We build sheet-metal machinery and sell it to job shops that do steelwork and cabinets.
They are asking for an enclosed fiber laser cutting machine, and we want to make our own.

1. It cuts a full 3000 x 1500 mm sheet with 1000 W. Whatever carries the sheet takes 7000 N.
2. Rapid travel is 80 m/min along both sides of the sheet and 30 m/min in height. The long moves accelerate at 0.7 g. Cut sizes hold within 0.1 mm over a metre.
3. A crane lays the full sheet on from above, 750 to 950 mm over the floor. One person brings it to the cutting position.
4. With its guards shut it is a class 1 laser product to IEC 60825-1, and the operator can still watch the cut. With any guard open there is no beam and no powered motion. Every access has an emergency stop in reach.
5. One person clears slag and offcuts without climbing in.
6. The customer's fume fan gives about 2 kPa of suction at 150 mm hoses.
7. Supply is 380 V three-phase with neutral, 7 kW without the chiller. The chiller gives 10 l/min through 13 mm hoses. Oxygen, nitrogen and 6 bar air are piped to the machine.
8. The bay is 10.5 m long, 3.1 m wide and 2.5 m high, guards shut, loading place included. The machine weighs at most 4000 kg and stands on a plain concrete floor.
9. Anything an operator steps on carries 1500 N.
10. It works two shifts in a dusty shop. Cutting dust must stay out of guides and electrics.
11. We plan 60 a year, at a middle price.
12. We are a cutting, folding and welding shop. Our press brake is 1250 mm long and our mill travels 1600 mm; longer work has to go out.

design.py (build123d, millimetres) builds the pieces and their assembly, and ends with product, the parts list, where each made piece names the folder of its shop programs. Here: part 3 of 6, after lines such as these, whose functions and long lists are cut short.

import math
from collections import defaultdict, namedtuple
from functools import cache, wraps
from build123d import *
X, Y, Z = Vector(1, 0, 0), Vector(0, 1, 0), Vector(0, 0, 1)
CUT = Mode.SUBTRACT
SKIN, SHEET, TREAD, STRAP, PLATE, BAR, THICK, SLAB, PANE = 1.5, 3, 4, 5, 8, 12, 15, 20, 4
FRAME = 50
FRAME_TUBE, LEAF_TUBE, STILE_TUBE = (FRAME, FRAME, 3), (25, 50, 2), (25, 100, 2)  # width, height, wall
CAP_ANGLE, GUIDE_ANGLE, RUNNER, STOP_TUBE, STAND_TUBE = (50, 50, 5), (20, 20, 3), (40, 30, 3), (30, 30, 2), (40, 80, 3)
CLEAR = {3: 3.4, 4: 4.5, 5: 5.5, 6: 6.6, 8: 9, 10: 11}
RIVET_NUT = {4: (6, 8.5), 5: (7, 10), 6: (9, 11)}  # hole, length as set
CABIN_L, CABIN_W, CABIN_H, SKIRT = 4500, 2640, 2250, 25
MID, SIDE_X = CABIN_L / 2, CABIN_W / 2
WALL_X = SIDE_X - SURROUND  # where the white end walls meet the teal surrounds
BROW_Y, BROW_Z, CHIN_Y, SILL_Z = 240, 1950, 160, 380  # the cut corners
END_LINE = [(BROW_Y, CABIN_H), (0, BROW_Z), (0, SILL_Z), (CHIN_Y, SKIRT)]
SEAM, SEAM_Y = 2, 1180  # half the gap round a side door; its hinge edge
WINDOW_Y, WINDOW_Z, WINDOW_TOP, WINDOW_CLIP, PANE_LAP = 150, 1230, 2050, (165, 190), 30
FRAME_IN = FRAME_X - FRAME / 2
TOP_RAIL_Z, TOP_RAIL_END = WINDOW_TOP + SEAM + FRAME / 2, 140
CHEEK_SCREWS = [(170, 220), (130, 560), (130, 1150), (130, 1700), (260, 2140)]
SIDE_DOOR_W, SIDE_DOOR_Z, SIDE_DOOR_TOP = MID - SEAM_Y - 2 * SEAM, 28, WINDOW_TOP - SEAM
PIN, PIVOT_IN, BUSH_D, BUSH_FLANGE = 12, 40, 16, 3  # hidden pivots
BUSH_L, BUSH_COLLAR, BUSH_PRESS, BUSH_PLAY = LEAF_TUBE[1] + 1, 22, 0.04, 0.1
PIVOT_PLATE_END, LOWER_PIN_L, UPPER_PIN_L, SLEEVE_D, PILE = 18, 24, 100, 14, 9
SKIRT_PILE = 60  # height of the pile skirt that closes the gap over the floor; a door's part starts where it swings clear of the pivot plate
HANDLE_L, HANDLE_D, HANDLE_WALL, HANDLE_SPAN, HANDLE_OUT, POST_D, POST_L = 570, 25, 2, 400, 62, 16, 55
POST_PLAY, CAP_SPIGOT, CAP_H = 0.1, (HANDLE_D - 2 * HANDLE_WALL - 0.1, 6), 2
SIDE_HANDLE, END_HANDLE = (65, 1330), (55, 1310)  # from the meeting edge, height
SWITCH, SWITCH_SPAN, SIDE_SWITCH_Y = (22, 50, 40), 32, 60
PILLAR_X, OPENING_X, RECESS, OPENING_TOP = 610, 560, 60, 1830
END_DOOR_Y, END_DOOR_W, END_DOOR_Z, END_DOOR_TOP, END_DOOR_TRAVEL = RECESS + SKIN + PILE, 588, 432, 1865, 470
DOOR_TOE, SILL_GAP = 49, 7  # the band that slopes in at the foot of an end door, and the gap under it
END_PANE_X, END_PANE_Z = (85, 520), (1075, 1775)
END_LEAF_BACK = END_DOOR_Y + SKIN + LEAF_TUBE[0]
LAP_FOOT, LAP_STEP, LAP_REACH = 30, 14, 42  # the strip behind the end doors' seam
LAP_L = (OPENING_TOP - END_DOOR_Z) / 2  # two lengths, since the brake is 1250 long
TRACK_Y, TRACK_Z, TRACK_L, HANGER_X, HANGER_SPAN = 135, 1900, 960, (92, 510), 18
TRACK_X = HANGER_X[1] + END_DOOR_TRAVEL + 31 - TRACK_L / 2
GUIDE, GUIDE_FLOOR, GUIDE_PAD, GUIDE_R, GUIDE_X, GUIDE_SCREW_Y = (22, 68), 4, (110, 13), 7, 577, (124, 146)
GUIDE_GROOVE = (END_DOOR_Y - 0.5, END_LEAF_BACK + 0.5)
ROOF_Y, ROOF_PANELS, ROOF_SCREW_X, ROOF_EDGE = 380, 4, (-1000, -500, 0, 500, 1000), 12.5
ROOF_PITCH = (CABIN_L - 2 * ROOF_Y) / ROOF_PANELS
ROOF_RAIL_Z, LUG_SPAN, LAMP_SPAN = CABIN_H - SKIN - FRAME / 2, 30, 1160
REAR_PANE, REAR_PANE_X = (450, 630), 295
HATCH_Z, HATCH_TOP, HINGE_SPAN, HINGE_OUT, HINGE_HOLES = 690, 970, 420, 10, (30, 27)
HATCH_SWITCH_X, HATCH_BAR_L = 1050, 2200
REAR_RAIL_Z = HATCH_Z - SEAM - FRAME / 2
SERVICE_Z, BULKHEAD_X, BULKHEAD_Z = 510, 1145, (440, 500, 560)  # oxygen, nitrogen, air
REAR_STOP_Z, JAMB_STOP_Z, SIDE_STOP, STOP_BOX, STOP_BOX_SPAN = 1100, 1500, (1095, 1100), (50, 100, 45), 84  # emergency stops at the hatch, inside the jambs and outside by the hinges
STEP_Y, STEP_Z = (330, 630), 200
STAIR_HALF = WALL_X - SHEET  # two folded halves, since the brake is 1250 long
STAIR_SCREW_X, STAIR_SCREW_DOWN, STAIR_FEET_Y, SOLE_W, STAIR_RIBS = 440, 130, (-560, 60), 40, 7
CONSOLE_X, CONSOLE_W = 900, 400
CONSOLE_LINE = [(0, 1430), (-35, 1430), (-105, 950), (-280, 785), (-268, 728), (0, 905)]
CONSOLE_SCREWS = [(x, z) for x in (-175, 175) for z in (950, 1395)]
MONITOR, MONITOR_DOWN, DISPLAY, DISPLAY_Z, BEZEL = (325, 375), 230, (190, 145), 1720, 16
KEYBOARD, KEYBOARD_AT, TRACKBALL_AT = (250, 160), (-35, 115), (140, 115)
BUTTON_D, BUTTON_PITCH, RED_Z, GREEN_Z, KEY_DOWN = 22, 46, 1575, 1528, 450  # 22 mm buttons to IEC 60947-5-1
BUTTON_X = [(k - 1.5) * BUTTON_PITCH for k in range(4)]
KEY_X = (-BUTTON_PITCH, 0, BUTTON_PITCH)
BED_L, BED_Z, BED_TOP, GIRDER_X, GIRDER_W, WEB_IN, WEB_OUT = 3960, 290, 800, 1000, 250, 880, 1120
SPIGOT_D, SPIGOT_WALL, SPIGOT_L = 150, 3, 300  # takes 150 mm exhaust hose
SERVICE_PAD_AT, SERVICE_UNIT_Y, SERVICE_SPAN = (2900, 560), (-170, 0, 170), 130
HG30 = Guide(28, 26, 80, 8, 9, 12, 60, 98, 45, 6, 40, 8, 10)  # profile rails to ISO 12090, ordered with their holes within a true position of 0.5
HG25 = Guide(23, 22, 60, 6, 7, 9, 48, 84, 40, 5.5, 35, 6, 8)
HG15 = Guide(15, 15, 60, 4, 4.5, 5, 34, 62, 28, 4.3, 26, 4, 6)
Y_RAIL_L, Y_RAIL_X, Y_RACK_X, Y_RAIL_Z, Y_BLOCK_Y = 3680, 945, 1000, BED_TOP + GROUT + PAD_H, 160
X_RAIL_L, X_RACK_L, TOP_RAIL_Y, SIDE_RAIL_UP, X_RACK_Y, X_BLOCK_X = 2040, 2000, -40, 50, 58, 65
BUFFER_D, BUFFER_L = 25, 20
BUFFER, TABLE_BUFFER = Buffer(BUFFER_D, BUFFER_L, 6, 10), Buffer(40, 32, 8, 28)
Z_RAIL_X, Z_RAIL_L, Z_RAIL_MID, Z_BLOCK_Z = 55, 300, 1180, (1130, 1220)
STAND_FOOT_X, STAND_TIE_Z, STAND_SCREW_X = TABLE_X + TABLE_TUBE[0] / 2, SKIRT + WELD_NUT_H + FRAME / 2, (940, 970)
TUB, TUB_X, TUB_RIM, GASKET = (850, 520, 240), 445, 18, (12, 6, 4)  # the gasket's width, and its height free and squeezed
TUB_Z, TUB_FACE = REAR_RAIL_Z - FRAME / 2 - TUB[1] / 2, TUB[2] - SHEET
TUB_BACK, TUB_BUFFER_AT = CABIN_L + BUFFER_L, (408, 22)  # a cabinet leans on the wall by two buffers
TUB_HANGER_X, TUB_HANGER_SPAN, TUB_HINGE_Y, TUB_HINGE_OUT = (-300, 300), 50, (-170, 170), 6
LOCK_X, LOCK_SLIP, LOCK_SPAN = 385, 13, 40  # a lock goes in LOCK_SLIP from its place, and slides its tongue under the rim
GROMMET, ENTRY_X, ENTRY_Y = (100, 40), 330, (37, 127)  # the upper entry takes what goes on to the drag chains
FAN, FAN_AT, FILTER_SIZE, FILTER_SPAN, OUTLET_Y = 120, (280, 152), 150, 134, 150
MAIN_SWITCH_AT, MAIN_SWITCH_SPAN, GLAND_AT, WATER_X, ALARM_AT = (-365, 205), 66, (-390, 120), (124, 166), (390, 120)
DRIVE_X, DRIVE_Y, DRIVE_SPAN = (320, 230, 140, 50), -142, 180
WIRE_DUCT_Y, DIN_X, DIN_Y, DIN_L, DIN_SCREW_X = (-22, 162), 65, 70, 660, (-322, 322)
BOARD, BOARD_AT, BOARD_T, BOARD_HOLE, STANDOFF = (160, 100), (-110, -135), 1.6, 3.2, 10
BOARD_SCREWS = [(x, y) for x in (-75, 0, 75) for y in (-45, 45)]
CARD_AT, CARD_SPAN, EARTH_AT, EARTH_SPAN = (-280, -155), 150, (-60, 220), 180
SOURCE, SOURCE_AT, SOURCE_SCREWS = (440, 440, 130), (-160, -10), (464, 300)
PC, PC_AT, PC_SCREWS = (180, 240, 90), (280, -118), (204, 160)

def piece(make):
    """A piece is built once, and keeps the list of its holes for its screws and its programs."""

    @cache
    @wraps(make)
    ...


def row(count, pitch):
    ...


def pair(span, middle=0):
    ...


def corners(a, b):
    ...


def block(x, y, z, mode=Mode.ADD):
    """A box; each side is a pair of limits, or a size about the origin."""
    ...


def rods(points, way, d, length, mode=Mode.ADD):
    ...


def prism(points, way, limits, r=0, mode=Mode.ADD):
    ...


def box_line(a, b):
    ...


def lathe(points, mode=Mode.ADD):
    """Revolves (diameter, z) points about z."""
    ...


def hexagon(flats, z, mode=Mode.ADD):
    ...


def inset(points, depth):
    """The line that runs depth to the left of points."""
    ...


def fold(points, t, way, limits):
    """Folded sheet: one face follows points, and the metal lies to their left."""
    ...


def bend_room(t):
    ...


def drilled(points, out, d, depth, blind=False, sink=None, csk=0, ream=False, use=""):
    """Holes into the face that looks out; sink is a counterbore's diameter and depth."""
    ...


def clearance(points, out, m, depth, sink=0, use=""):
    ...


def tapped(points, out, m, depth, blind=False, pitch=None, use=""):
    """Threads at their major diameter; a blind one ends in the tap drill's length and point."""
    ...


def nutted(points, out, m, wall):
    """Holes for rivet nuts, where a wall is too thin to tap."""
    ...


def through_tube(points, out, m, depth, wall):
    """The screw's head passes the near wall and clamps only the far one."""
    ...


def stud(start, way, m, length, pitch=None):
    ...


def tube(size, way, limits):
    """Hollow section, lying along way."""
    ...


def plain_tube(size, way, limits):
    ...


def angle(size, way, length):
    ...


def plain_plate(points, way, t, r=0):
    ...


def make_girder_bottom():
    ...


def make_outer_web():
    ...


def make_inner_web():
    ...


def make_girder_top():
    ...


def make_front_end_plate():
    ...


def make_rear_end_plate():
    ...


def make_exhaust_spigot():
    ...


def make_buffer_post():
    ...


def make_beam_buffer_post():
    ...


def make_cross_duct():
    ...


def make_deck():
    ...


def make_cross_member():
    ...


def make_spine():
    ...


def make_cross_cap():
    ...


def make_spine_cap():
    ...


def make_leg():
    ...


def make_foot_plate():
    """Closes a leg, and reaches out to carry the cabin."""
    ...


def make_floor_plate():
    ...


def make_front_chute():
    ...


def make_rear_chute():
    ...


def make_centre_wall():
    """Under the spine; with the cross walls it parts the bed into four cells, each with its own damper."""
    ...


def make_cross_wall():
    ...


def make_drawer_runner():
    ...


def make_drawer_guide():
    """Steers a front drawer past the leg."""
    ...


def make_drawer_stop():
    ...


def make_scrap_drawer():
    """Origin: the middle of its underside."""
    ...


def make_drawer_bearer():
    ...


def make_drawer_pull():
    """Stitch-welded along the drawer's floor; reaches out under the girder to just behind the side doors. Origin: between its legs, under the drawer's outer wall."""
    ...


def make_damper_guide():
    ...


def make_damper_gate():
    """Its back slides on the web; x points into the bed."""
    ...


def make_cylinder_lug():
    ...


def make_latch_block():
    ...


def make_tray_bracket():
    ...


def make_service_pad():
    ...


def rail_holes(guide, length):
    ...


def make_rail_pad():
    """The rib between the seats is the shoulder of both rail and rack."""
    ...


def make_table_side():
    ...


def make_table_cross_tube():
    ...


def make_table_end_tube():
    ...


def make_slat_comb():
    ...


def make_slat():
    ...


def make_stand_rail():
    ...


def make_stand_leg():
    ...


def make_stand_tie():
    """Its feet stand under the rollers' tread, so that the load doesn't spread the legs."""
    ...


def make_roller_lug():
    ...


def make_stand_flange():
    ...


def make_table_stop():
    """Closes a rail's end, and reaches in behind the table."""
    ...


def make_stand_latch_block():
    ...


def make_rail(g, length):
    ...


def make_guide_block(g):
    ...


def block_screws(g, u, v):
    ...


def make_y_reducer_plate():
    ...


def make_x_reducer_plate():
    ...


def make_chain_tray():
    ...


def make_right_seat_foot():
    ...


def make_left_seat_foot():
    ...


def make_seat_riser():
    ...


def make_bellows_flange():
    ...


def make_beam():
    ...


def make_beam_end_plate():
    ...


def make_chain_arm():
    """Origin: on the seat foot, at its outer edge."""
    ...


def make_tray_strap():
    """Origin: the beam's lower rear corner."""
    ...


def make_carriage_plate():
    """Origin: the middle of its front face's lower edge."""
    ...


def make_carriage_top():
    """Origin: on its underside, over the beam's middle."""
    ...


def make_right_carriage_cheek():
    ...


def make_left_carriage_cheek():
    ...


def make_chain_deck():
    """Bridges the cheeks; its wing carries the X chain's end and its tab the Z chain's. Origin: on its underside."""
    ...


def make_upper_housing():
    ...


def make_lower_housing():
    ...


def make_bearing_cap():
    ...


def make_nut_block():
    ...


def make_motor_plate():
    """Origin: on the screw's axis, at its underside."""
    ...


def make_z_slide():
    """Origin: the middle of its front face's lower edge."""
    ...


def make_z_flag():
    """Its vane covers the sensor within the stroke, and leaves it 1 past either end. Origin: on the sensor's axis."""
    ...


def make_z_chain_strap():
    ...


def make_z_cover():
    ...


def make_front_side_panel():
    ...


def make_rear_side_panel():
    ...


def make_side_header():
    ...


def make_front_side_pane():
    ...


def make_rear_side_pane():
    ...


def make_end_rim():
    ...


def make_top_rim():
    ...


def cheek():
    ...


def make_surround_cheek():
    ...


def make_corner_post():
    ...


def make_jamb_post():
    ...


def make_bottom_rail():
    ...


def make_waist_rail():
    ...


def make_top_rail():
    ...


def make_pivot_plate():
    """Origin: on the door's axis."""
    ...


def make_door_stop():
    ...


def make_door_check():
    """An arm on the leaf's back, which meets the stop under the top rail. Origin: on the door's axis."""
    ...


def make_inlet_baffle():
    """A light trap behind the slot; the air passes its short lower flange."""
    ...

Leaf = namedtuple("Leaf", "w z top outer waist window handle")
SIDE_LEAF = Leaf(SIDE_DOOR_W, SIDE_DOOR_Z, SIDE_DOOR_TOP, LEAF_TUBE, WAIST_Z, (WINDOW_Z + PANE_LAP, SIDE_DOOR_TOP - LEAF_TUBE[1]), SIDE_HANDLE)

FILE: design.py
END_LEAF = Leaf(END_DOOR_W, END_DOOR_Z, END_DOOR_TOP, STILE_TUBE, END_PANE_Z[0] + PANE_LAP - LEAF_TUBE[1] / 2, (END_PANE_Z[0] + PANE_LAP, END_PANE_Z[1] - PANE_LAP), END_HANDLE)


def handle_posts(leaf):
    return [(leaf.w + SEAM - leaf.handle[0], z - leaf.z) for z in pair(HANDLE_SPAN, leaf.handle[1])]


def door_skin(leaf):
    with BuildPart() as p:
        block(SKIN, (0, leaf.w), (0, leaf.top - leaf.z))
        prism(box_line((leaf.outer[1], leaf.w - STILE_TUBE[1]), tuple(z - leaf.z for z in leaf.window)), X, SKIN, r=5, mode=CUT)
        drilled([(SKIN / 2, u, v) for u, v in handle_posts(leaf)], X, CLEAR[8], SKIN)
    return p.part


def stile_limits(leaf):
    return (LEAF_TUBE[1], leaf.top - leaf.z - LEAF_TUBE[1])


def meeting_stile(leaf):
    with BuildPart() as p:
        tube(STILE_TUBE, Z, stile_limits(leaf))
        drilled([(STILE_TUBE[0] / 2, u - leaf.w + STILE_TUBE[1] / 2, v) for u, v in handle_posts(leaf)], X, SLEEVE_D, STILE_TUBE[0], use="screw")
    return p.part


@piece
def make_handle_sleeve():
    """Takes the handle screw's pull through the hollow stile."""
    with BuildPart() as p:
        rods([(0, 0, 0)], -Z, SLEEVE_D, STILE_TUBE[0])
        rods([(0, 0, 0)], -Z, CLEAR[8], STILE_TUBE[0], CUT)
    return p.part


def door_waist(leaf):
    return plain_tube(LEAF_TUBE, Y, (leaf.outer[1], leaf.w - STILE_TUBE[1]))


@piece
def make_side_door_skin():
    return door_skin(SIDE_LEAF)


@piece
def make_side_door_rail():
    with BuildPart() as p:
        tube(LEAF_TUBE, Y, (0, SIDE_DOOR_W))
        drilled([(0, PIVOT_IN, LEAF_TUBE[1] / 2)], Z, BUSH_D, LEAF_TUBE[1], ream=True)
    return p.part


@piece
def make_side_door_outer_stile():
    return plain_tube(SIDE_LEAF.outer, Z, stile_limits(SIDE_LEAF))


@piece
def make_side_door_meeting_stile():
    return meeting_stile(SIDE_LEAF)


@piece
def make_side_door_waist():
    return door_waist(SIDE_LEAF)


@piece
def make_side_door_pane():
    u, v = handle_posts(SIDE_LEAF)[1]
    with BuildPart() as p:
        prism(box_line((2, SIDE_DOOR_W), (WINDOW_Z - SIDE_DOOR_Z, SIDE_DOOR_TOP - SIDE_DOOR_Z)), X, PANE, r=2)
        rods([(-PANE / 2, u, v)], X, POST_D + 6, PANE, CUT)
    return p.part


@piece
def make_pivot_bush():
    with BuildPart() as p:
        bore, d = PIN + BUSH_PLAY, BUSH_D + BUSH_PRESS
        lathe([(bore, -BUSH_FLANGE), (BUSH_COLLAR, -BUSH_FLANGE), (BUSH_COLLAR, 0), (d, 0), (d, BUSH_L - 1), (BUSH_D - 1, BUSH_L), (bore, BUSH_L)])
    return p.part


@piece
def make_top_seal():
    """Lies on a side door, and is punched for the bush. Origin: on the door's axis."""
    with BuildPart() as p:
        block(LEAF_TUBE[0], (-PIVOT_IN, SIDE_DOOR_W - PIVOT_IN), (0, 2 * SEAM))
        rods([(0, 0, 0)], Z, BUSH_COLLAR + 1, 2 * SEAM, CUT)
    return p.part


@piece
def make_end_door_skin():
    return door_skin(END_LEAF)


@piece
def make_end_door_rail():
    return plain_tube(LEAF_TUBE, Y, (0, END_DOOR_W))


@piece
def make_end_door_toe():
    return plain_plate(box_line(END_DOOR_W, (0, DOOR_TOE)), Z, (-SKIN, 0))


@piece
def make_end_door_top_rail():
    """Solid bar, since the leaf hangs on its threads; they go through, so that it serves either leaf."""
    with BuildPart() as p:
        block(LEAF_TUBE[0], (0, END_DOOR_W), LEAF_TUBE[1])
        tapped([(LEAF_TUBE[0] / 2, u, 0) for x in HANGER_X for u in pair(HANGER_SPAN, END_DOOR_W + SEAM - x)], X, 5, LEAF_TUBE[0])
    return p.part


@piece
def make_end_door_outer_stile():
    return plain_tube(END_LEAF.outer, Z, stile_limits(END_LEAF))


@piece
def make_end_door_meeting_stile():
    return meeting_stile(END_LEAF)


@piece
def make_end_door_waist():
    return door_waist(END_LEAF)


@piece
def make_end_door_lap():
    """On the left leaf's back; it reaches behind the right leaf, and keeps the light in until a door's switch has opened. Origin: behind the seam."""
    with BuildPart() as p:
        fold([(-LAP_FOOT, 0), (-SEAM, 0), (-SEAM, LAP_STEP), (LAP_REACH, LAP_STEP)], SKIN, Z, (0, LAP_L))
    return p.part


@piece
def make_end_door_pane():
    return plain_plate(box_line(tuple(END_DOOR_W + SEAM - x for x in END_PANE_X[::-1]), tuple(z - END_DOOR_Z for z in END_PANE_Z)), X, PANE, r=2)


@piece
def make_door_hanger():
    """Origin: under the middle of its guide block."""
    back, down = END_LEAF_BACK - TRACK_Y, END_DOOR_TOP - LEAF_TUBE[1] / 2 - TRACK_Z + HG15.height
    with BuildPart() as p:
        fold([(22, 0), (back, 0), (back, down - 12)], SHEET, X, 42)
        clearance([(x, y, -SHEET) for x, y in block_screws(HG15, 0, 0)], -Z, 4, SHEET, use="block")
        clearance([(x, back + SHEET, down) for x in pair(HANGER_SPAN)], Y, 5, SHEET, use="door")
    return p.part


GUIDE_BACK = GUIDE_SCREW_Y[1] + 12
GUIDE_CUTS = [(GUIDE_GROOVE, (GUIDE_FLOOR, GUIDE[1] + 10)), ((GUIDE_PAD[0], GUIDE_BACK + 10), (GUIDE_PAD[1], GUIDE[1] + 10))]  # for the leaf, and over the screws


@piece
def make_door_guide():
    with BuildPart() as p:
        block(GUIDE[0], (RECESS, GUIDE_BACK), (0, GUIDE[1]))
        for y, z in GUIDE_CUTS:
            prism(box_line(y, z), X, GUIDE[0], r=GUIDE_R, mode=CUT)
        clearance([(0, y, GUIDE_PAD[1]) for y in GUIDE_SCREW_Y], Z, 6, GUIDE_PAD[1])
    return p.part


@piece
def make_handle_bar():
    with BuildPart() as p:
        rods([(CAP_H - HANDLE_L / 2, 0, 0)], X, HANDLE_D, HANDLE_L - 2 * CAP_H)
        rods([(-HANDLE_L / 2, 0, 0)], X, HANDLE_D - 2 * HANDLE_WALL, HANDLE_L, CUT)
        drilled([(x, 0, -HANDLE_D / 2) for x in pair(HANDLE_SPAN)], -Z, POST_D, 8)
    return p.part


@piece
def make_handle_cap():
    with BuildPart() as p:
        d, long = CAP_SPIGOT
        lathe([(0, -long), (d - 1, -long), (d, 0.5 - long), (d, 0), (HANDLE_D, 0), (HANDLE_D, CAP_H - 1), (HANDLE_D - 2, CAP_H), (0, CAP_H)])
    return p.part


@piece
def make_handle_post():
    with BuildPart() as p:
        d = POST_D - POST_PLAY
        lathe([(0, 0), (d - 1, 0), (d, 0.5), (d, POST_L), (0, POST_L)])
        tapped([(0, 0, 0)], -Z, 8, 20, blind=True)
    return p.part


@piece
def make_door_switch():
    """Its foot is on z = 0; it senses the steel leaf or its armature, and its magnet holds it shut."""
    with BuildPart() as p:
        prism(box_line(*SWITCH[:2]), Z, (-SWITCH[2], 0), r=2)
        clearance([(0, y, -SWITCH[2]) for y in pair(SWITCH_SPAN)], -Z, 5, SWITCH[2], sink=6)
    return p.part


# ================================================================ Front and rear walls
BROW = math.atan2(BROW_Y, CABIN_H - BROW_Z)
WALL_RAIL_L = 2 * (WALL_X - SHEET)
CHIN = (Vector(0, CHIN_Y, SKIRT) - Vector(0, 0, SILL_Z)).normalized()  # down the lower cut corner
CHIN_IN = Vector(0, -CHIN.Z, CHIN.Y)


def brow(depth, z):
    """(y, z) on the upper slope, set back by depth."""
    return ((z - BROW_Z) * math.tan(BROW) + depth / math.cos(BROW), z)


def crease(depth):
    return (depth, BROW_Z - depth * math.tan(BROW / 2))

def stair_screws(middle, depth):
    return [Vector(x, 0, SILL_Z) + CHIN * STAIR_SCREW_DOWN + CHIN_IN * depth for x in middle]


@piece
def make_wall_cheek():
    with BuildPart() as p:
        cheek()
        clearance([(SHEET / 2, y, z) for y, z in CHEEK_SCREWS], X, 6, SHEET)
    return p.part


def pillar(hand):
    """Origin: on the floor, under the edge of the bevel."""
    bevel, wide = PILLAR_X - OPENING_X, WALL_X - PILLAR_X
    fold([(ROOF_Y, CABIN_H), *END_LINE], SKIN, X, (0, hand * wide))
    prism([(0, BROW_Y + 3), (0, ROOF_Y), (-hand * bevel, ROOF_Y), (-hand * bevel, brow(RECESS, CABIN_H)[0] + 3)], Z, (CABIN_H - SKIN, CABIN_H))
    clearance(stair_screws([hand * (STAIR_HALF / 2 + STAIR_SCREW_X - PILLAR_X)], SKIN), CHIN_IN, 6, SKIN, use="stair")


@piece
def make_left_pillar():
    with BuildPart() as p:
        pillar(-1)
    return p.part


def screen_screws(size):
    return corners(size[0] - BEZEL, size[1] - BEZEL)


@piece
def make_right_pillar():
    u = CONSOLE_X - PILLAR_X
    with BuildPart() as p:
        pillar(1)
        prism(box_line(pair(DISPLAY[0] - 2 * BEZEL, u), pair(DISPLAY[1] - 2 * BEZEL, DISPLAY_Z)), Y, (0, SKIN), r=2, mode=CUT)
        prism(box_line(pair(200, u), (960, 1200)), Y, (0, SKIN), r=10, mode=CUT)  # cable way into the console
        drilled([(u + x, 0, z) for x in BUTTON_X for z in (RED_Z, GREEN_Z)], -Y, BUTTON_D + 0.4, SKIN)
        clearance([(u + x, SKIN, DISPLAY_Z + z) for x, z in screen_screws(DISPLAY)], Y, 4, SKIN, use="display")
        clearance([(u + x, SKIN, z) for x, z in CONSOLE_SCREWS], Y, 6, SKIN, use="console")
    return p.part


def facet(upper):
    """Plane and outline of a right-hand bevel strip; flat strips, as the edge is longer than the brake."""
    top, deep = CABIN_H - 2 * SKIN, RECESS + 1.2
    outer, inner = ([crease(d), brow(d, top) if upper else (d, SILL_Z)] for d in (SKIN, deep))
    points = [Vector(PILLAR_X, *q) for q in outer] + [Vector(OPENING_X + 1.3, *q) for q in inner[::-1]]
    normal = (points[1] - points[0]).cross(points[3] - points[0]).normalized()
    normal = normal if normal.Y < 0 else -normal
    plane = Plane(points[0] + normal * SKIN / 2, points[1] - points[0], normal)
    return plane, [tuple(plane.to_local_coords(q))[:2] for q in points]


@piece
def make_pillar_bevel():
    return plain_plate(facet(False)[1], Z, SKIN)


@piece
def make_brow_bevel():
    return plain_plate(facet(True)[1], Z, SKIN)


@piece
def make_door_header():
    with BuildPart() as p:
        fold([(y, z - OPENING_TOP) for y, z in ((ROOF_Y, CABIN_H), brow(RECESS, CABIN_H), crease(RECESS), (RECESS, OPENING_TOP))], SKIN, X, 2 * OPENING_X)
    return p.part


@piece
def make_sill():
    with BuildPart() as p:
        fold([(TRACK_Y + FRAME / 2, SILL_Z), *END_LINE[2:]], SKIN, X, 2 * PILLAR_X)
        clearance(stair_screws(pair(STAIR_HALF - 2 * STAIR_SCREW_X), SKIN), CHIN_IN, 6, SKIN)
        drilled([(x, y, SILL_Z) for x in pair(2 * GUIDE_X) for y in GUIDE_SCREW_Y], Z, RIVET_NUT[6][0] + 2, SKIN)
    return p.part


@piece
def make_end_skirt():
    """Glued behind an end wall's lower slope; its foot runs on under the rims to the side walls."""
    edge = Vector(0, CHIN_Y, SKIRT) + CHIN_IN * SKIN
    top = edge - CHIN * (SKIRT_PILE - SKIRT)
    line = [top, edge, Vector(0, edge.Y, 0), Vector(0, edge.Y + PILE, 0), edge + CHIN_IN * PILE, top + CHIN_IN * PILE]
    with BuildPart() as p:
        prism([(q.Y, q.Z) for q in line], X, WALL_RAIL_L)
        block(2 * SIDE_X - 1, (edge.Y, edge.Y + PILE), (0, SKIRT - 0.5))
    return p.part


@piece
def make_sill_rail():
    with BuildPart() as p:
        tube(FRAME_TUBE, X, WALL_RAIL_L)
        nutted([(x, y - TRACK_Y, FRAME / 2) for x in pair(2 * GUIDE_X) for y in GUIDE_SCREW_Y], Z, 6, FRAME_TUBE[2])
    return p.part


END_SWITCH_X, ARMATURE_T, RAIL_CLEAR = 14, 3, 2  # a shut leaf's armature lies on its switch; it passes under the rail
STRIKER_X, STRIKER_Z = END_SWITCH_X + SWITCH[0] / 2 + ARMATURE_T + BUFFER_L, TRACK_Z - HG15.h - RAIL_CLEAR - BUFFER_D / 2
END_BUFFER_X = HANGER_X[1] + END_DOOR_TRAVEL + (HG15.block_l + BUFFER_D) / 2


@piece
def make_door_striker():
    """Stands on the back of an end door's top rail, and carries the armature. Origin: on the armature's axis."""
    back, half = END_LEAF_BACK - TRACK_Y, BUFFER_D / 2
    with BuildPart() as p:
        prism([(back, END_DOOR_TOP - LEAF_TUBE[1] - STRIKER_Z), (half, -half), (half, half), (back, half)], X, PLATE, r=3)
        tapped([(PLATE / 2, 0, 0)], X, BUFFER.m, PLATE)
    return p.part


@piece
def make_armature():
    with BuildPart() as p:
        rods([(0, 0, 0)], Z, BUFFER_D, ARMATURE_T)
    return p.part


@piece
def make_track_tube():
    under, wall = -FRAME / 2, FRAME_TUBE[2]
    with BuildPart() as p:
        tube(FRAME_TUBE, X, WALL_RAIL_L)
        nutted([(middle + x, 0, under) for middle in pair(2 * TRACK_X) for x in rail_holes(HG15, TRACK_L)], -Z, 4, wall)
        nutted([(x, y, under) for x in pair(2 * END_SWITCH_X) for y in pair(SWITCH_SPAN)], -Z, 5, wall)
        nutted([(x, 0, under) for x in pair(2 * END_BUFFER_X)], -Z, 6, wall)
    return p.part


@piece
def make_brow_rail():
    with BuildPart() as p:
        tube(FRAME_TUBE, X, WALL_RAIL_L)
        nutted([(x, ROOF_EDGE, FRAME / 2) for x in ROOF_SCREW_X], Z, 6, FRAME_TUBE[2])
    return p.part


@piece
def make_rear_upper_panel():
    """The rear wall's pieces are drawn as if at the front, and turned round."""
    with BuildPart() as p:
        fold([(ROOF_Y, CABIN_H), *END_LINE[:2], (0, HATCH_TOP + SEAM)], SKIN, X, WALL_X)
        for x in pair(2 * REAR_PANE_X):
            prism(box_line(pair(REAR_PANE[0] - 2 * PANE_LAP, x), (WINDOW_Z + PANE_LAP, WINDOW_Z + REAR_PANE[1] - PANE_LAP)), Y, (0, SKIN), r=5, mode=CUT)
        drilled([(x, 0, HATCH_TOP + HINGE_HOLES[1]) for middle in pair(HINGE_SPAN) for x in pair(HINGE_HOLES[0], middle)], -Y, RIVET_NUT[6][0] + 2, SKIN)
        drilled([(0, 0, REAR_STOP_Z)], -Y, BUTTON_D + 0.4, SKIN)
    return p.part


REAR_SCREW_X = [*STAND_SCREW_X, *(TUB_X + x for middle in TUB_HANGER_X for x in pair(TUB_HANGER_SPAN, middle))]


def rear_lower_panel(hand):
    fold([(0, HATCH_Z - SEAM), *END_LINE[2:]], SKIN, X, (0, hand * WALL_X))
    rods([(hand * GIRDER_X, 0, SERVICE_Z)], Y, SPIGOT_D + 6, SKIN, CUT)
    for y in ENTRY_Y:
        prism(box_line(pair(GROMMET[0] + 6, hand * (TUB_X + ENTRY_X)), pair(GROMMET[1] + 6, TUB_Z + y)), Y, (0, SKIN), r=6, mode=CUT)
    drilled([(hand * x, 0, REAR_RAIL_Z) for x in REAR_SCREW_X], -Y, RIVET_NUT[6][0] + 2, SKIN)


@piece
def make_rear_service_panel():
    with BuildPart() as p:
        rear_lower_panel(-1)
        drilled([(-BULKHEAD_X, 0, z) for z in BULKHEAD_Z], -Y, 16.5, SKIN)
    return p.part


@piece
def make_rear_vent_panel():
    with BuildPart() as p:
        rear_lower_panel(1)
    return p.part


HATCH_SWITCH_Y = SKIN + LEAF_TUBE[0] + SWITCH[0] / 2
HINGE_X = [x for middle in pair(WALL_X) for x in pair(HINGE_SPAN, middle)]
HINGE_SCREW_X = [x for middle in HINGE_X for x in pair(HINGE_HOLES[0], middle)]


@piece
def make_rear_rail():
    with BuildPart() as p:
        tube(FRAME_TUBE, X, WALL_RAIL_L)
        nutted([(x, HATCH_SWITCH_Y - SKIN - FRAME / 2, FRAME / 2) for middle in pair(2 * HATCH_SWITCH_X) for x in pair(SWITCH_SPAN, middle)], Z, 5, FRAME_TUBE[2])
        nutted([(side * x, -FRAME / 2, 0) for side in (1, -1) for x in REAR_SCREW_X], -Y, 6, FRAME_TUBE[2])
    return p.part


@piece
def make_hinge_rail():
    with BuildPart() as p:
        tube(FRAME_TUBE, X, WALL_RAIL_L)
        nutted([(x, -FRAME / 2, 0) for x in HINGE_SCREW_X], -Y, 6, FRAME_TUBE[2])
    return p.part


@piece
def make_rear_mullion():
    return plain_tube(FRAME_TUBE, Z, (0, BROW_Z - 5 - HATCH_TOP - SEAM - FRAME))


@piece
def make_rear_pane():
    return plain_plate(box_line(REAR_PANE[0], (0, REAR_PANE[1])), Y, PANE, r=2)


HATCH_GRIP = HATCH_Z + LEAF_TUBE[1] / 2 + 15 - HATCH_TOP


@piece
def make_hatch_skin():
    """Origin: on its outer face, at the hinge line."""
    with BuildPart() as p:
        block(2 * WALL_X - 2 * SEAM, (0, SKIN), (HATCH_Z - HATCH_TOP, -SEAM))
        drilled([(x, 0, -HINGE_HOLES[1]) for x in HINGE_SCREW_X], -Y, RIVET_NUT[6][0] + 2, SKIN)
        drilled([(x, 0, HATCH_GRIP) for x in pair(HANDLE_SPAN)], -Y, CLEAR[8], SKIN)
    return p.part


@piece
def make_hatch_top_bar():
    with BuildPart() as p:
        tube(LEAF_TUBE, X, HATCH_BAR_L)
        nutted([(x, -LEAF_TUBE[0] / 2, 0) for x in HINGE_SCREW_X], -Y, 6, LEAF_TUBE[2])
    return p.part


@piece
def make_hatch_bottom_bar():
    with BuildPart() as p:
        tube(LEAF_TUBE, X, HATCH_BAR_L)
        through_tube([(x, LEAF_TUBE[0] / 2, 0) for x in pair(HANDLE_SPAN)], Y, 8, LEAF_TUBE[0], LEAF_TUBE[2])
    return p.part


@piece
def make_hinge_leaf(way):
    """A spring-assisted friction hinge's fixed (1) or moving (-1) leaf, about its axis."""
    with BuildPart() as p:
        block(56, (HINGE_OUT - 5, HINGE_OUT), (way * 11, way * 40))
        for x in ((-28, -12), (12, 28)) if way > 0 else ((-11.9, 11.9),):
            rods([(x[0], 0, 0)], X, 18, x[1] - x[0])
            block(x, (HINGE_OUT - 5, HINGE_OUT - 1), (0, way * 11))
        rods([(-28, 0, 0)], X, 6 if way > 0 else 6.05, 56, Mode.ADD if way > 0 else CUT)
        clearance([(x, HINGE_OUT - 5, way * HINGE_HOLES[1]) for x in pair(HINGE_HOLES[0])], -Y, 6, 5)
    return p.part


@piece
def make_gland(m, bore):
    """Panel parts have the panel's outer face on z = 0."""
    with BuildPart() as p:
        hexagon(m + 4, (0, 6))
        lathe([(0, 6), (m, 6), (m, 0.8 * m + 6), (bore + 3, m + 6), (0, m + 6)])
        stud((0, 0, 0), -Z, m, 12, 1.5)
        rods([(0, 0, -12)], Z, bore, m + 18, CUT)
    return p.part


# ================================================================ Roof
@piece
def make_roof_rail():
    with BuildPart() as p:
        tube(FRAME_TUBE, X, 2 * (FRAME_IN - STRAP))
        nutted([(x, y, FRAME / 2) for x in ROOF_SCREW_X for y in pair(2 * ROOF_EDGE)], Z, 6, FRAME_TUBE[2])
        nutted([(x, 0, -FRAME / 2) for x in pair(LAMP_SPAN)], -Z, 6, FRAME_TUBE[2])
    return p.part


@piece
def make_roof_lug():
    with BuildPart() as p:
        prism(box_line(FRAME + 14, (-20, CABIN_H - SKIN - TOP_RAIL_Z)), X, STRAP, r=3)
        clearance([(STRAP / 2, y, 0) for y in pair(LUG_SPAN)], X, 6, STRAP)
    return p.part


@piece
def make_roof_panel():
    half = WALL_X - 0.5
    with BuildPart() as p:
        block(2 * (half - bend_room(SKIN)), ROOF_PITCH - 1, (-SKIN, 0))
        fold([(half, -25), (half, 0), (-half, 0), (-half, -25)], SKIN, Y, ROOF_PITCH - FRAME - 14)
        clearance([(x, y, 0) for x in ROOF_SCREW_X for y in pair(ROOF_PITCH - 2 * ROOF_EDGE)], Z, 6, SKIN)
    return p.part


@piece
def make_lamp():
    with BuildPart() as p:
        block(LAMP_SPAN + 30, 30, (-3, 0))
        prism(box_line(36, (-34, 0)), X, LAMP_SPAN - 40, r=12)
        clearance([(x, 0, -3) for x in pair(LAMP_SPAN)], -Z, 6, 3)
    return p.part


# ================================================================ Console and stair
def console_face(k):
    """The plane on the k-th face of the console: origin at its upper edge, y up the slope, z outward."""
    a, b = (Vector(0, *q) for q in CONSOLE_LINE[k:k + 2])
    return Plane(a, X, X.cross((a - b).normalized()))


@piece
def make_console_skin():
    screen, desk = console_face(1), console_face(2)
    with BuildPart() as p:
        fold(CONSOLE_LINE[:5], SKIN, X, CONSOLE_W)
        with BuildSketch(screen):
            with Locations((0, -MONITOR_DOWN)):
                RectangleRounded(MONITOR[0] - 2 * BEZEL, MONITOR[1] - 2 * BEZEL, 2)
        extrude(amount=-SKIN, mode=CUT)
        clearance([screen.from_local_coords((x, y - MONITOR_DOWN, -SKIN)) for x, y in screen_screws(MONITOR)], -screen.z_dir, 4, SKIN)
        drilled([screen.from_local_coords((x, -KEY_DOWN, 0)) for x in KEY_X], screen.z_dir, BUTTON_D + 0.4, SKIN)
        drilled([desk.from_local_coords((x, -down, 0)) for x, down in (KEYBOARD_AT, TRACKBALL_AT)], desk.z_dir, 20, SKIN)
    return p.part


@piece
def make_console_belly():
    inside, out = inset(CONSOLE_LINE[3:], SKIN)[1], console_face(4).z_dir * SKIN
    with BuildPart() as p:
        fold([(inside[0] + out.Y, inside[1] + out.Z), CONSOLE_LINE[5]], SKIN, X, CONSOLE_W)
    return p.part


@piece
def make_console_side():
    return plain_plate(CONSOLE_LINE, X, SKIN, r=2)


@piece
def make_console_back():
    with BuildPart() as p:
        block(CONSOLE_W, (-SHEET, 0), (CONSOLE_LINE[5][1] + 5, CONSOLE_LINE[0][1] - SKIN))
        prism(box_line(MONITOR[0] + 4, (935, 1405)), Y, (-SHEET, 0), r=5, mode=CUT)
        nutted([(x, 0, z) for x, z in CONSOLE_SCREWS], Y, 6, SHEET)
    return p.part


@piece
def make_screen(size):
    with BuildPart() as p:
        prism(box_line(*size), Z, (0, 7), r=4)
        block(size[0] - 2 * BEZEL, size[1] - 2 * BEZEL, (6, 7), CUT)
        prism(box_line(size[0] - 2 * BEZEL - 2, size[1] - 2 * BEZEL - 2), Z, (-28, 0), r=3)
        tapped([(x, y, 0) for x, y in screen_screws(size)], -Z, 4, 6)
    return p.part


@piece
def make_keyboard():
    with BuildPart() as p:
        prism(box_line(*KEYBOARD), Z, (0, 5), r=5)
        with Locations((0, 0, 5)), GridLocations(19, 23, 12, 6):
            Box(16, 19, 3)
    return p.part


@piece
def make_trackball():
    with BuildPart() as p:
        prism(box_line(58, 100), Z, (0, 18), r=24)
        fillet(p.edges().group_by(Axis.Z)[-1], 10)
        with Locations((0, 8, 16)):
            Sphere(15)
    return p.part


@piece
def make_push_button(head, high):
    with BuildPart() as p:
        lathe([(0, 0), (30, 0), (30, 5), (24, 6), (24, high - 9), (head, high - 8), (head, high - 3), (head - 8, high), (0, high)] if head > 30 else [(0, 0), (head, 0), (head, high - 2), (head - 4, high), (0, high)])
        stud((0, 0, 0), -Z, BUTTON_D, 14, 1)
        block(14, 14, (-40, -14))  # contact block
    return p.part


STAIR_LINE = [(0, SILL_Z), (-STEP_Y[0], SILL_Z), (-STEP_Y[0], STEP_Z), (-STEP_Y[1], STEP_Z), (-STEP_Y[1], SKIRT)]


@piece
def make_stair_half():
    back = Vector(0, 0, SILL_Z) + CHIN * (STAIR_SCREW_DOWN + 30)
    with BuildPart() as p:
        fold([(back.Y, back.Z), *STAIR_LINE], TREAD, X, STAIR_HALF)
        nutted(stair_screws(pair(2 * STAIR_SCREW_X), 0), CHIN_IN, 6, TREAD)
    return p.part


@piece
def make_stair_side():
    return plain_plate([(CHIN_Y, SKIRT), *STAIR_LINE], X, SHEET, r=5)


@piece
def make_stair_rib():
    line = inset([(CHIN_Y, SKIRT), *STAIR_LINE], TREAD)
    return plain_plate([(CHIN_Y + TREAD / CHIN.Z, SKIRT), *line[1:]], X, SHEET, r=bend_room(TREAD))


@piece
def make_stair_sole():
    with BuildPart() as p:
        block(SOLE_W, (STAIR_FEET_Y[0] - 40, STAIR_FEET_Y[1] + 40), (0, BAR))
        tapped([(0, y, BAR) for y in STAIR_FEET_Y], Z, 10, BAR)
    return p.part


@piece
def make_stair_foot():
    with BuildPart() as p:
        lathe([(0, 0), (38, 0), (38, 7), (18, 14), (0, 14)])
        stud((0, 0, 14), Z, 10, 36)
    return p.part


# ================================================================ Cabinets; they hang outside the rear wall. Origins lie on the tub's floor; y is up, z points to the door
# hand is 1 for the drives' cabinet and -1 for the source's: the hinges are at hand x, the entries and the lock opposite.
DOOR_BACK, DOOR_FACE = TUB_FACE + GASKET[2], TUB_FACE + GASKET[2] + SKIN
TUB_HINGE = (TUB[0] / 2 + TUB_HINGE_OUT, DOOR_FACE + SHEET)


def underneath(x, z):
    return (x, -TUB[1] / 2, z)


def tub(hand):
    """Floor, top and bottom in one; the ends and the rim are welded on all round."""
    (w, l, _), wall = TUB, TUB_FACE - SHEET
    fold([(-l / 2, wall), (-l / 2, -SHEET), (l / 2, -SHEET), (l / 2, wall)], SHEET, X, w - 2 * SHEET)
    for y in ENTRY_Y:
        prism(box_line(pair(GROMMET[0] + 6, -hand * ENTRY_X), pair(GROMMET[1] + 6, y)), Z, (-SHEET, 0), r=6, mode=CUT)
    prism(box_line(*(pair(FAN + 1, middle) for middle in FAN_AT)), Y, (-l / 2, SHEET - l / 2), r=6, mode=CUT)
    nutted([underneath(FAN_AT[0] + x, FAN_AT[1] + z) for x, z in corners(FILTER_SPAN, FILTER_SPAN)], -Y, 4, SHEET)
    nutted([(x, TUB_BUFFER_AT[1], -SHEET) for x in pair(2 * TUB_BUFFER_AT[0])], -Z, 6, SHEET)


def floor_nuts(points, m):
    nutted([(x, y, 0) for x, y in points], Z, m, SHEET)


@piece
def make_drive_tub():
    with BuildPart() as p:
        tub(1)
        drilled([underneath(*GLAND_AT)], -Y, 32.5, SHEET)
        floor_nuts([(x, y) for x in DRIVE_X for y in pair(DRIVE_SPAN, DRIVE_Y)], 5)
        floor_nuts([(DIN_X + x, y) for x in DIN_SCREW_X for y in (DIN_Y, *WIRE_DUCT_Y)], 5)
        floor_nuts([(CARD_AT[0], y) for y in pair(CARD_SPAN, CARD_AT[1])] + [(x, EARTH_AT[1]) for x in pair(EARTH_SPAN, EARTH_AT[0])], 5)
        floor_nuts([(x, MAIN_SWITCH_AT[1]) for x in pair(MAIN_SWITCH_SPAN, MAIN_SWITCH_AT[0])], 5)
        tapped([(BOARD_AT[0] + x, BOARD_AT[1] + y, 0) for x, y in BOARD_SCREWS], Z, 3, SHEET)
    return p.part


@piece
def make_source_tub():
    with BuildPart() as p:
        tub(-1)
        drilled([underneath(x, SOURCE[2] / 2) for x in WATER_X], -Y, 25.5, SHEET)
        drilled([underneath(*ALARM_AT)], -Y, 16.5, SHEET)
        floor_nuts([(SOURCE_AT[0] + x, SOURCE_AT[1] + y) for x, y in corners(*SOURCE_SCREWS)], 6)
        floor_nuts([(PC_AT[0] + x, PC_AT[1] + y) for x, y in corners(*PC_SCREWS)], 5)
    return p.part


@piece
def make_tub_end():
    with BuildPart() as p:
        block(SHEET, TUB[1], (-SHEET, TUB_FACE - SHEET))
        fillet(p.edges().filter_by(Axis.X).group_by(Axis.Z)[0], bend_room(SHEET))
    return p.part


@piece
def make_tub_rim():
    with BuildPart() as p:
        block(*TUB[:2], (TUB_FACE - SHEET, TUB_FACE))
        prism(box_line(TUB[0] - 2 * TUB_RIM, TUB[1] - 2 * TUB_RIM), Z, (TUB_FACE - SHEET, TUB_FACE), r=4, mode=CUT)
    return p.part


@piece
def make_tub_hanger():
    """Origin: on the wall, level with the tub's top; z is up."""
    with BuildPart() as p:
        angle(CAP_ANGLE, X, TUB_HANGER_SPAN + 30)
        clearance([(x, CAP_ANGLE[2], FRAME / 2) for x in pair(TUB_HANGER_SPAN)], Y, 6, CAP_ANGLE[2])
    return p.part


def tub_door(hand):
    half = TUB[1] / 2 + bend_room(SKIN)
    fold([(half, TUB_FACE - 8), (half, DOOR_FACE), (-half, DOOR_FACE), (-half, TUB_FACE - 8)], SKIN, X, TUB[0])
    prism(box_line(pair(48, -hand * (LOCK_X - 1)), 24), Z, (DOOR_BACK, DOOR_FACE), r=3, mode=CUT)
    nutted([(-hand * LOCK_X, y, DOOR_FACE) for y in pair(LOCK_SPAN)], Z, 4, SKIN)
    drilled([(0, OUTLET_Y, DOOR_FACE)], Z, FAN - 6, SKIN)
    nutted([(x, OUTLET_Y + y, DOOR_FACE) for x, y in corners(FILTER_SPAN, FILTER_SPAN)], Z, 4, SKIN)


@piece
def make_drive_door():
    with BuildPart() as p:
        tub_door(1)
        drilled([(*MAIN_SWITCH_AT, DOOR_FACE)], Z, BUTTON_D + 0.4, SKIN)
    return p.part


@piece
def make_source_door():
    with BuildPart() as p:
        tub_door(-1)
    return p.part


@piece
def make_door_gasket():
    """Drawn at its free height, into the rim that squeezes it."""
    wide, free, _ = GASKET
    with BuildPart() as p:
        prism(box_line(TUB[0] - 6, TUB[1] - 6), Z, (DOOR_BACK - free, DOOR_BACK), r=wide + 4)
        prism(box_line(TUB[0] - 6 - 2 * wide, TUB[1] - 6 - 2 * wide), Z, (DOOR_BACK - free, DOOR_BACK), r=4, mode=CUT)
    return p.part


@piece
def make_tub_hinge_leaf(fixed):
    """About its axis, y. The fixed leaf is welded to the tub's end and the moving one to the door's face, before painting; the pin draws out."""
    r = TUB_HINGE_OUT
    with BuildPart() as p:
        if fixed:
            block((-r, SHEET - r), 80, (-35, -r - 1))
            block((0, SHEET), 80, (r + 0.1, r + 8))  # stops the door at a right angle
            for way in (1, -1):
                rods([(0, way * 20, 0)], Y * way, 2 * r, 20)
                block((-r, SHEET - r), (way * 20, way * 40), (-r - 1, 0))
                block((0, SHEET), (way * 20, way * 40), (0, r + 8))
        else:
            rods([(0, -19.9, 0)], Y, 2 * r, 39.8)
            block((-35, 0), 39.8, (-SHEET, 0))
        rods([(0, -40, 0)], Y, 6.05, 80, CUT)
    return p.part


@piece
def make_tub_hinge_pin():
    """Origin: under its head."""
    with BuildPart() as p:
        lathe([(0, -80), (5, -80), (6, -78), (6, 0), (10, 0), (10, 3), (0, 3)])
    return p.part


@piece
def make_lock_body():
    """Its plate lies on the door's face, z = 0, and covers the slot."""
    with BuildPart() as p:
        prism(box_line(60, LOCK_SPAN + 16), Z, (0, 3), r=5)
        rods([(0, 0, -12)], Z, 22, 18.5)
        rods([(0, 0, -12)], Z, 12.05, 20, CUT)
        clearance([(0, y, 3) for y in pair(LOCK_SPAN)], Z, 4, 3)
    return p.part


@piece
def make_lock_cam():
    """Turned by a square key; its tongue lies along x, behind the rim, and its ramps draw the door onto the gasket."""
    grip = TUB_FACE - SHEET - DOOR_FACE
    with BuildPart() as p:
        lathe([(0, -12), (12, -12), (12, 6.5), (16, 6.5), (16, 8), (0, 8)])
        block(7, 7, (8, 14))
        prism(box_line((-9, 34), 18), Z, (-15, -12), r=4)
        prism(box_line((23, 34), 18), Z, (-12, grip), r=4)
        for way in (1, -1):
            prism([(way, grip), (way * 9, grip), (way * 9, grip - 4)], X, (23, 34), mode=CUT)
    return p.part


@piece
def make_main_switch():
    """Its shaft enters the knob as the door shuts."""
    with BuildPart() as p:
        block(MAIN_SWITCH_SPAN + 12, 30, (0, 4))
        prism(box_line(54, 64), Z, (0, 70), r=4)
        block(6, 6, (70, DOOR_FACE))
        clearance([(x, 0, 4) for x in pair(MAIN_SWITCH_SPAN)], Z, 5, 4)
    return p.part


@piece
def make_main_switch_knob():
    with BuildPart() as p:
        prism(box_line(64, 64), Z, (0, 9), r=6)
        rods([(0, 0, 9)], Z, 50, 8)
        prism(box_line(14, 50), Z, (9, 34), r=5)
        stud((0, 0, 0), -Z, BUTTON_D, 9, 1)
        block(7, 7, (-9, 2), CUT)
    return p.part


@piece
def make_grommet():
    """A frame round two foam jaws, which close on the cables; the way that these take is left open."""
    deep = SHEET + BUFFER_L + 2  # its sleeve reaches through the cabin's wall
    with BuildPart() as p:
        prism(box_line(GROMMET[0] + 24, GROMMET[1] + 24), Z, (0, 3), r=8)
        prism(box_line(GROMMET[0] + 6, GROMMET[1] + 6), Z, (-deep, 0), r=6)
        prism(box_line(*GROMMET), Z, (-deep, 3), r=4, mode=CUT)
    return p.part


@piece
def make_air_filter(with_fan):
    """A louvred cover, whose fan reaches through the wall; the mat that fills its hollow is left out."""
    with BuildPart() as p:
        prism(box_line(FILTER_SIZE, FILTER_SIZE), Z, (0, 18), r=6)
        block(FAN - 4, FAN - 4, (0, 15), CUT)
        for y in row(10, 11):
            block(FAN - 6, pair(6, y), (15, 18), CUT)
        clearance([(x, y, 18) for x, y in corners(FILTER_SPAN, FILTER_SPAN)], Z, 4, 18, sink=14)
        if with_fan:
            prism(box_line(FAN, FAN), Z, (-25, 0), r=6)
            rods([(0, 0, 0)], -Z, FAN - 6, 25, CUT)
            rods([(0, 0, 0)], -Z, 44, 25)
            with Locations((0, 0, -12)), PolarLocations(39, 7):
                Box(38, 22, 1.5, rotation=(35, 0, 0))
    return p.part


DRIVE_H, DRIVE_PLUGS = 150, row(4, 38)


@piece
def make_servo_drive():
    with BuildPart() as p:
        block(60, DRIVE_SPAN + 16, (0, 3))
        block(60, DRIVE_SPAN - 20, (0, DRIVE_H))
        for x in row(4, 5):  # heat sink
            block(pair(3, x - 18), DRIVE_SPAN - 20, (10, DRIVE_H - 30), CUT)
        for y in DRIVE_PLUGS:  # motor, encoder and command, mains, safe torque off
            block(18, pair(32, y), (DRIVE_H, DRIVE_H + 12))
        clearance([(0, y, 3) for y in pair(DRIVE_SPAN)], Z, 5, 3)
    return p.part


@piece
def make_wire_duct():
    with BuildPart() as p:
        block(DIN_L, 40, (0, 60))
        block(DIN_L, 36, (2, 60), CUT)
        with Locations([(x, 0, 40) for x in row(31, 20)]):
            Box(8, 40, 44, mode=CUT)
        clearance([(x, 0, 2) for x in DIN_SCREW_X], Z, 5, 2)
    return p.part


@piece
def make_din_rail():
    """EN 60715, 35 x 7.5."""
    line = [(-17.5, 6.5), (-13.5, 6.5), (-13.5, 0), (13.5, 0), (13.5, 6.5), (17.5, 6.5)]
    with BuildPart() as p:
        prism(line + inset(line, 1)[::-1], X, DIN_L)
        clearance([(x, 0, 1) for x in DIN_SCREW_X], Z, 5, 1)
    return p.part


@piece
def make_din_unit(wide, long, high, poles):
    """Clips over the rail's lips."""
    with BuildPart() as p:
        block(wide, long, (4, 0.7 * high))
        block(wide, 45, (7.5, high))
        prism([(-17.9, 4), (17.9, 4), (17, 6.5), (17.5, 6.5), (17.5, 7.5), (-17.5, 7.5), (-17.5, 6.5), (-17, 6.5)], X, wide, mode=CUT)
        rods([(x, y, 0.7 * high) for x in row(poles, wide / poles) for y in pair(long - 12)], Z, min(7, wide / poles - 1), 1)  # terminals
    return p.part


@piece
def make_standoff():
    with BuildPart() as p:
        hexagon(5.5, (0, STANDOFF))
        tapped([(0, 0, STANDOFF)], Z, 3, 7)
        stud((0, 0, 0), -Z, 3, 5)
    return p.part


@piece
def make_interface_board():
    with BuildPart() as p:
        block(*BOARD, (0, BOARD_T))
        drilled([(x, y, BOARD_T) for x, y in BOARD_SCREWS], Z, BOARD_HOLE, BOARD_T, use="screw")
    return p.part


@piece
def make_motion_card():
    with BuildPart() as p:
        block(90, CARD_SPAN + 16, (0, 3))
        prism(box_line(90, CARD_SPAN - 20), Z, (0, 35), r=3)
        for y in row(4, 30):
            block((-38, -8), pair(12, y), (35, 50))
        block((20, 34), 110, (35, 48))
        clearance([(0, y, 3) for y in pair(CARD_SPAN)], Z, 5, 3)
    return p.part


EARTH_WAYS = row(12, 14)


@piece
def make_earth_bar():
    with BuildPart() as p:
        block(EARTH_SPAN + 16, 14, (0, 8))
        rods([(x, 0, 8) for x in EARTH_WAYS], Z, 8, 4)
        clearance([(x, 0, 8) for x in pair(EARTH_SPAN)], Z, 5, 8)
    return p.part


@piece
def make_cased_unit(size, screws, m):
    """A closed case on a base with two fixing flanges; its sockets face +x."""
    with BuildPart() as p:
        block(screws[0] + 18, size[1], (0, 3))
        prism(box_line(size[0], (0, size[2])), Y, size[1], r=4)
        rods([(size[0] / 2, y, size[2] / 2) for y in row(4, size[1] / 8)], X, 18, 12)
        clearance([(x, y, 3) for x, y in corners(*screws)], Z, m, 3)
    return p.part


VALVE_PITCH, VALVE_PORTS, VALVE_SUPPLY = 27, (14, 30), (16, 25)


@piece
def make_valve_block(valves):
    """Stands out along z from the service pad; y is up."""
    with BuildPart() as p:
        block(SERVICE_SPAN + 20, 50, (0, 5))
        block(SERVICE_SPAN - 20, 50, (0, 40))
        for x in row(valves, VALVE_PITCH):
            block(pair(22, x), 44, (40, 85))
            rods([(x, -25, z) for z in VALVE_PORTS], -Y, 12, 14)
        rods([(SERVICE_SPAN / 2 - 10, VALVE_SUPPLY[0], VALVE_SUPPLY[1])], X, 12, 8)  # supply
        clearance([(x, 0, 5) for x in pair(SERVICE_SPAN)], Z, 6, 5)
    return p.part


@piece
def make_oil_pump():
    with BuildPart() as p:
        block(SERVICE_SPAN + 20, 50, (0, 5))
        prism(box_line(SERVICE_SPAN - 20, (0, 95)), Y, (-100, 0), r=10)
        prism(box_line(SERVICE_SPAN - 20, (0, 100)), Y, (0, 60), r=5)
        rods([(30, 60, 60)], Y, 30, 12)
        clearance([(x, 0, 5) for x in pair(SERVICE_SPAN)], Z, 6, 5)
    return p.part


# ================================================================ Parts list
S235, DC01, AL6061, STAINLESS = "mild steel S235", "steel DC01", "aluminium 6061-T6", "stainless steel 304"
TEAL, WHITE, GREY, ZINC, BLACK, FILTER = "#43b0c0 paint", "#ebe9ee paint", "dark grey paint", "zinc steel", "black plastic", "#20381f clear"
catalogue = {}


def made(material, finish, *makers):
    for make in makers:
        folder = make.__name__.removeprefix("make_")
        catalogue[folder.replace("_", " ").capitalize()] = (make, {"folder": folder, "material": material, "finish": finish})


def bought(name, what, make, *sizes, **facts):
    catalogue[name] = (lambda: make(*sizes), {"bought": what, **facts})


made(S235, GREY, make_girder_bottom, make_inner_web, make_outer_web, make_girder_top, make_front_end_plate, make_rear_end_plate, make_exhaust_spigot,
     make_cross_duct, make_deck, make_cross_member, make_spine, make_cross_cap, make_spine_cap, make_leg, make_foot_plate, make_floor_plate, make_front_chute, make_rear_chute,
     make_drawer_runner, make_drawer_guide, make_drawer_stop, make_drawer_bearer, make_drawer_pull, make_damper_guide, make_cylinder_lug, make_latch_block, make_tray_bracket, make_service_pad,
     make_table_side, make_table_cross_tube, make_table_end_tube, make_slat_comb, make_beam_end_plate, make_chain_arm, make_tray_strap, make_bellows_flange)
made(DC01, GREY, make_centre_wall, make_cross_wall, make_scrap_drawer, make_chain_tray)
made(DC01, ZINC, make_damper_gate, make_door_hanger, make_bearing_cap, make_z_flag)
made(S235, "steel", make_slat, make_rail_pad)
made(S235, "blackened steel", make_buffer_post, make_beam_buffer_post)
made("aluminium 6063-T6", "aluminium", make_beam)
made(AL6061, "aluminium", make_right_seat_foot, make_left_seat_foot, make_seat_riser, make_y_reducer_plate, make_x_reducer_plate, make_carriage_plate, make_carriage_top,
     make_upper_housing, make_lower_housing, make_nut_block, make_motor_plate, make_z_slide, make_z_chain_strap)

made("aluminium 5052-H32", WHITE, make_right_carriage_cheek, make_left_carriage_cheek, make_chain_deck, make_z_cover)
made(DC01, TEAL, make_front_side_panel, make_rear_side_panel, make_side_header, make_end_rim, make_top_rim, make_surround_cheek, make_side_door_skin, make_end_door_skin, make_end_door_toe,
     make_inlet_baffle)
made(S235, TEAL, make_corner_post, make_jamb_post, make_bottom_rail, make_waist_rail, make_top_rail, make_pivot_plate, make_door_stop, make_door_check, make_handle_sleeve, make_side_door_rail, make_side_door_outer_stile,
     make_side_door_meeting_stile, make_side_door_waist, make_end_door_rail, make_end_door_top_rail, make_end_door_outer_stile, make_end_door_meeting_stile, make_end_door_waist)
made(DC01, WHITE, make_wall_cheek, make_left_pillar, make_right_pillar, make_pillar_bevel, make_brow_bevel, make_door_header, make_sill, make_rear_upper_panel,
     make_rear_service_panel, make_rear_vent_panel, make_hatch_skin, make_roof_panel, make_console_skin, make_console_belly, make_console_side, make_console_back,
     make_stair_side, make_stair_rib, make_drive_tub, make_source_tub, make_tub_end, make_tub_rim, make_drive_door, make_source_door)
made(S235, WHITE, make_sill_rail, make_track_tube, make_brow_rail, make_rear_rail, make_hinge_rail, make_rear_mullion, make_hatch_top_bar, make_hatch_bottom_bar,
     make_roof_rail, make_roof_lug, make_stair_half, make_stair_sole, make_tub_hanger,
     make_stand_rail, make_stand_leg, make_stand_tie, make_roller_lug, make_stand_flange, make_table_stop, make_stand_latch_block)
made("acrylic", FILTER, make_front_side_pane, make_rear_side_pane, make_side_door_pane, make_end_door_pane, make_rear_pane)  # laser filter sheet, OD 6 at 1070 nm; its elastic bond is drawn without thickness
made(STAINLESS, STAINLESS, make_handle_bar, make_handle_cap, make_handle_post)
made("phosphor bronze", "bronze", make_pivot_bush)
made("acetal (POM)", BLACK, make_door_guide)
made("FR4", "green", make_interface_board)
made(S235, TEAL, make_door_striker)
made(DC01, TEAL, make_end_door_lap)

STEEL = {"material": "steel", "finish": "steel"}
for axis, size, g, length in (("Y", 30, HG30, Y_RAIL_L), ("X", 25, HG25, X_RAIL_L), ("Z", 15, HG15, Z_RAIL_L), ("Door", 15, HG15, TRACK_L)):
    guide = f"linear guide size {size}, {length} long"
    bought(f"{axis} rail", guide, make_rail, g, length, **STEEL)
    bought(f"{axis} block", guide, make_guide_block, g, **STEEL)
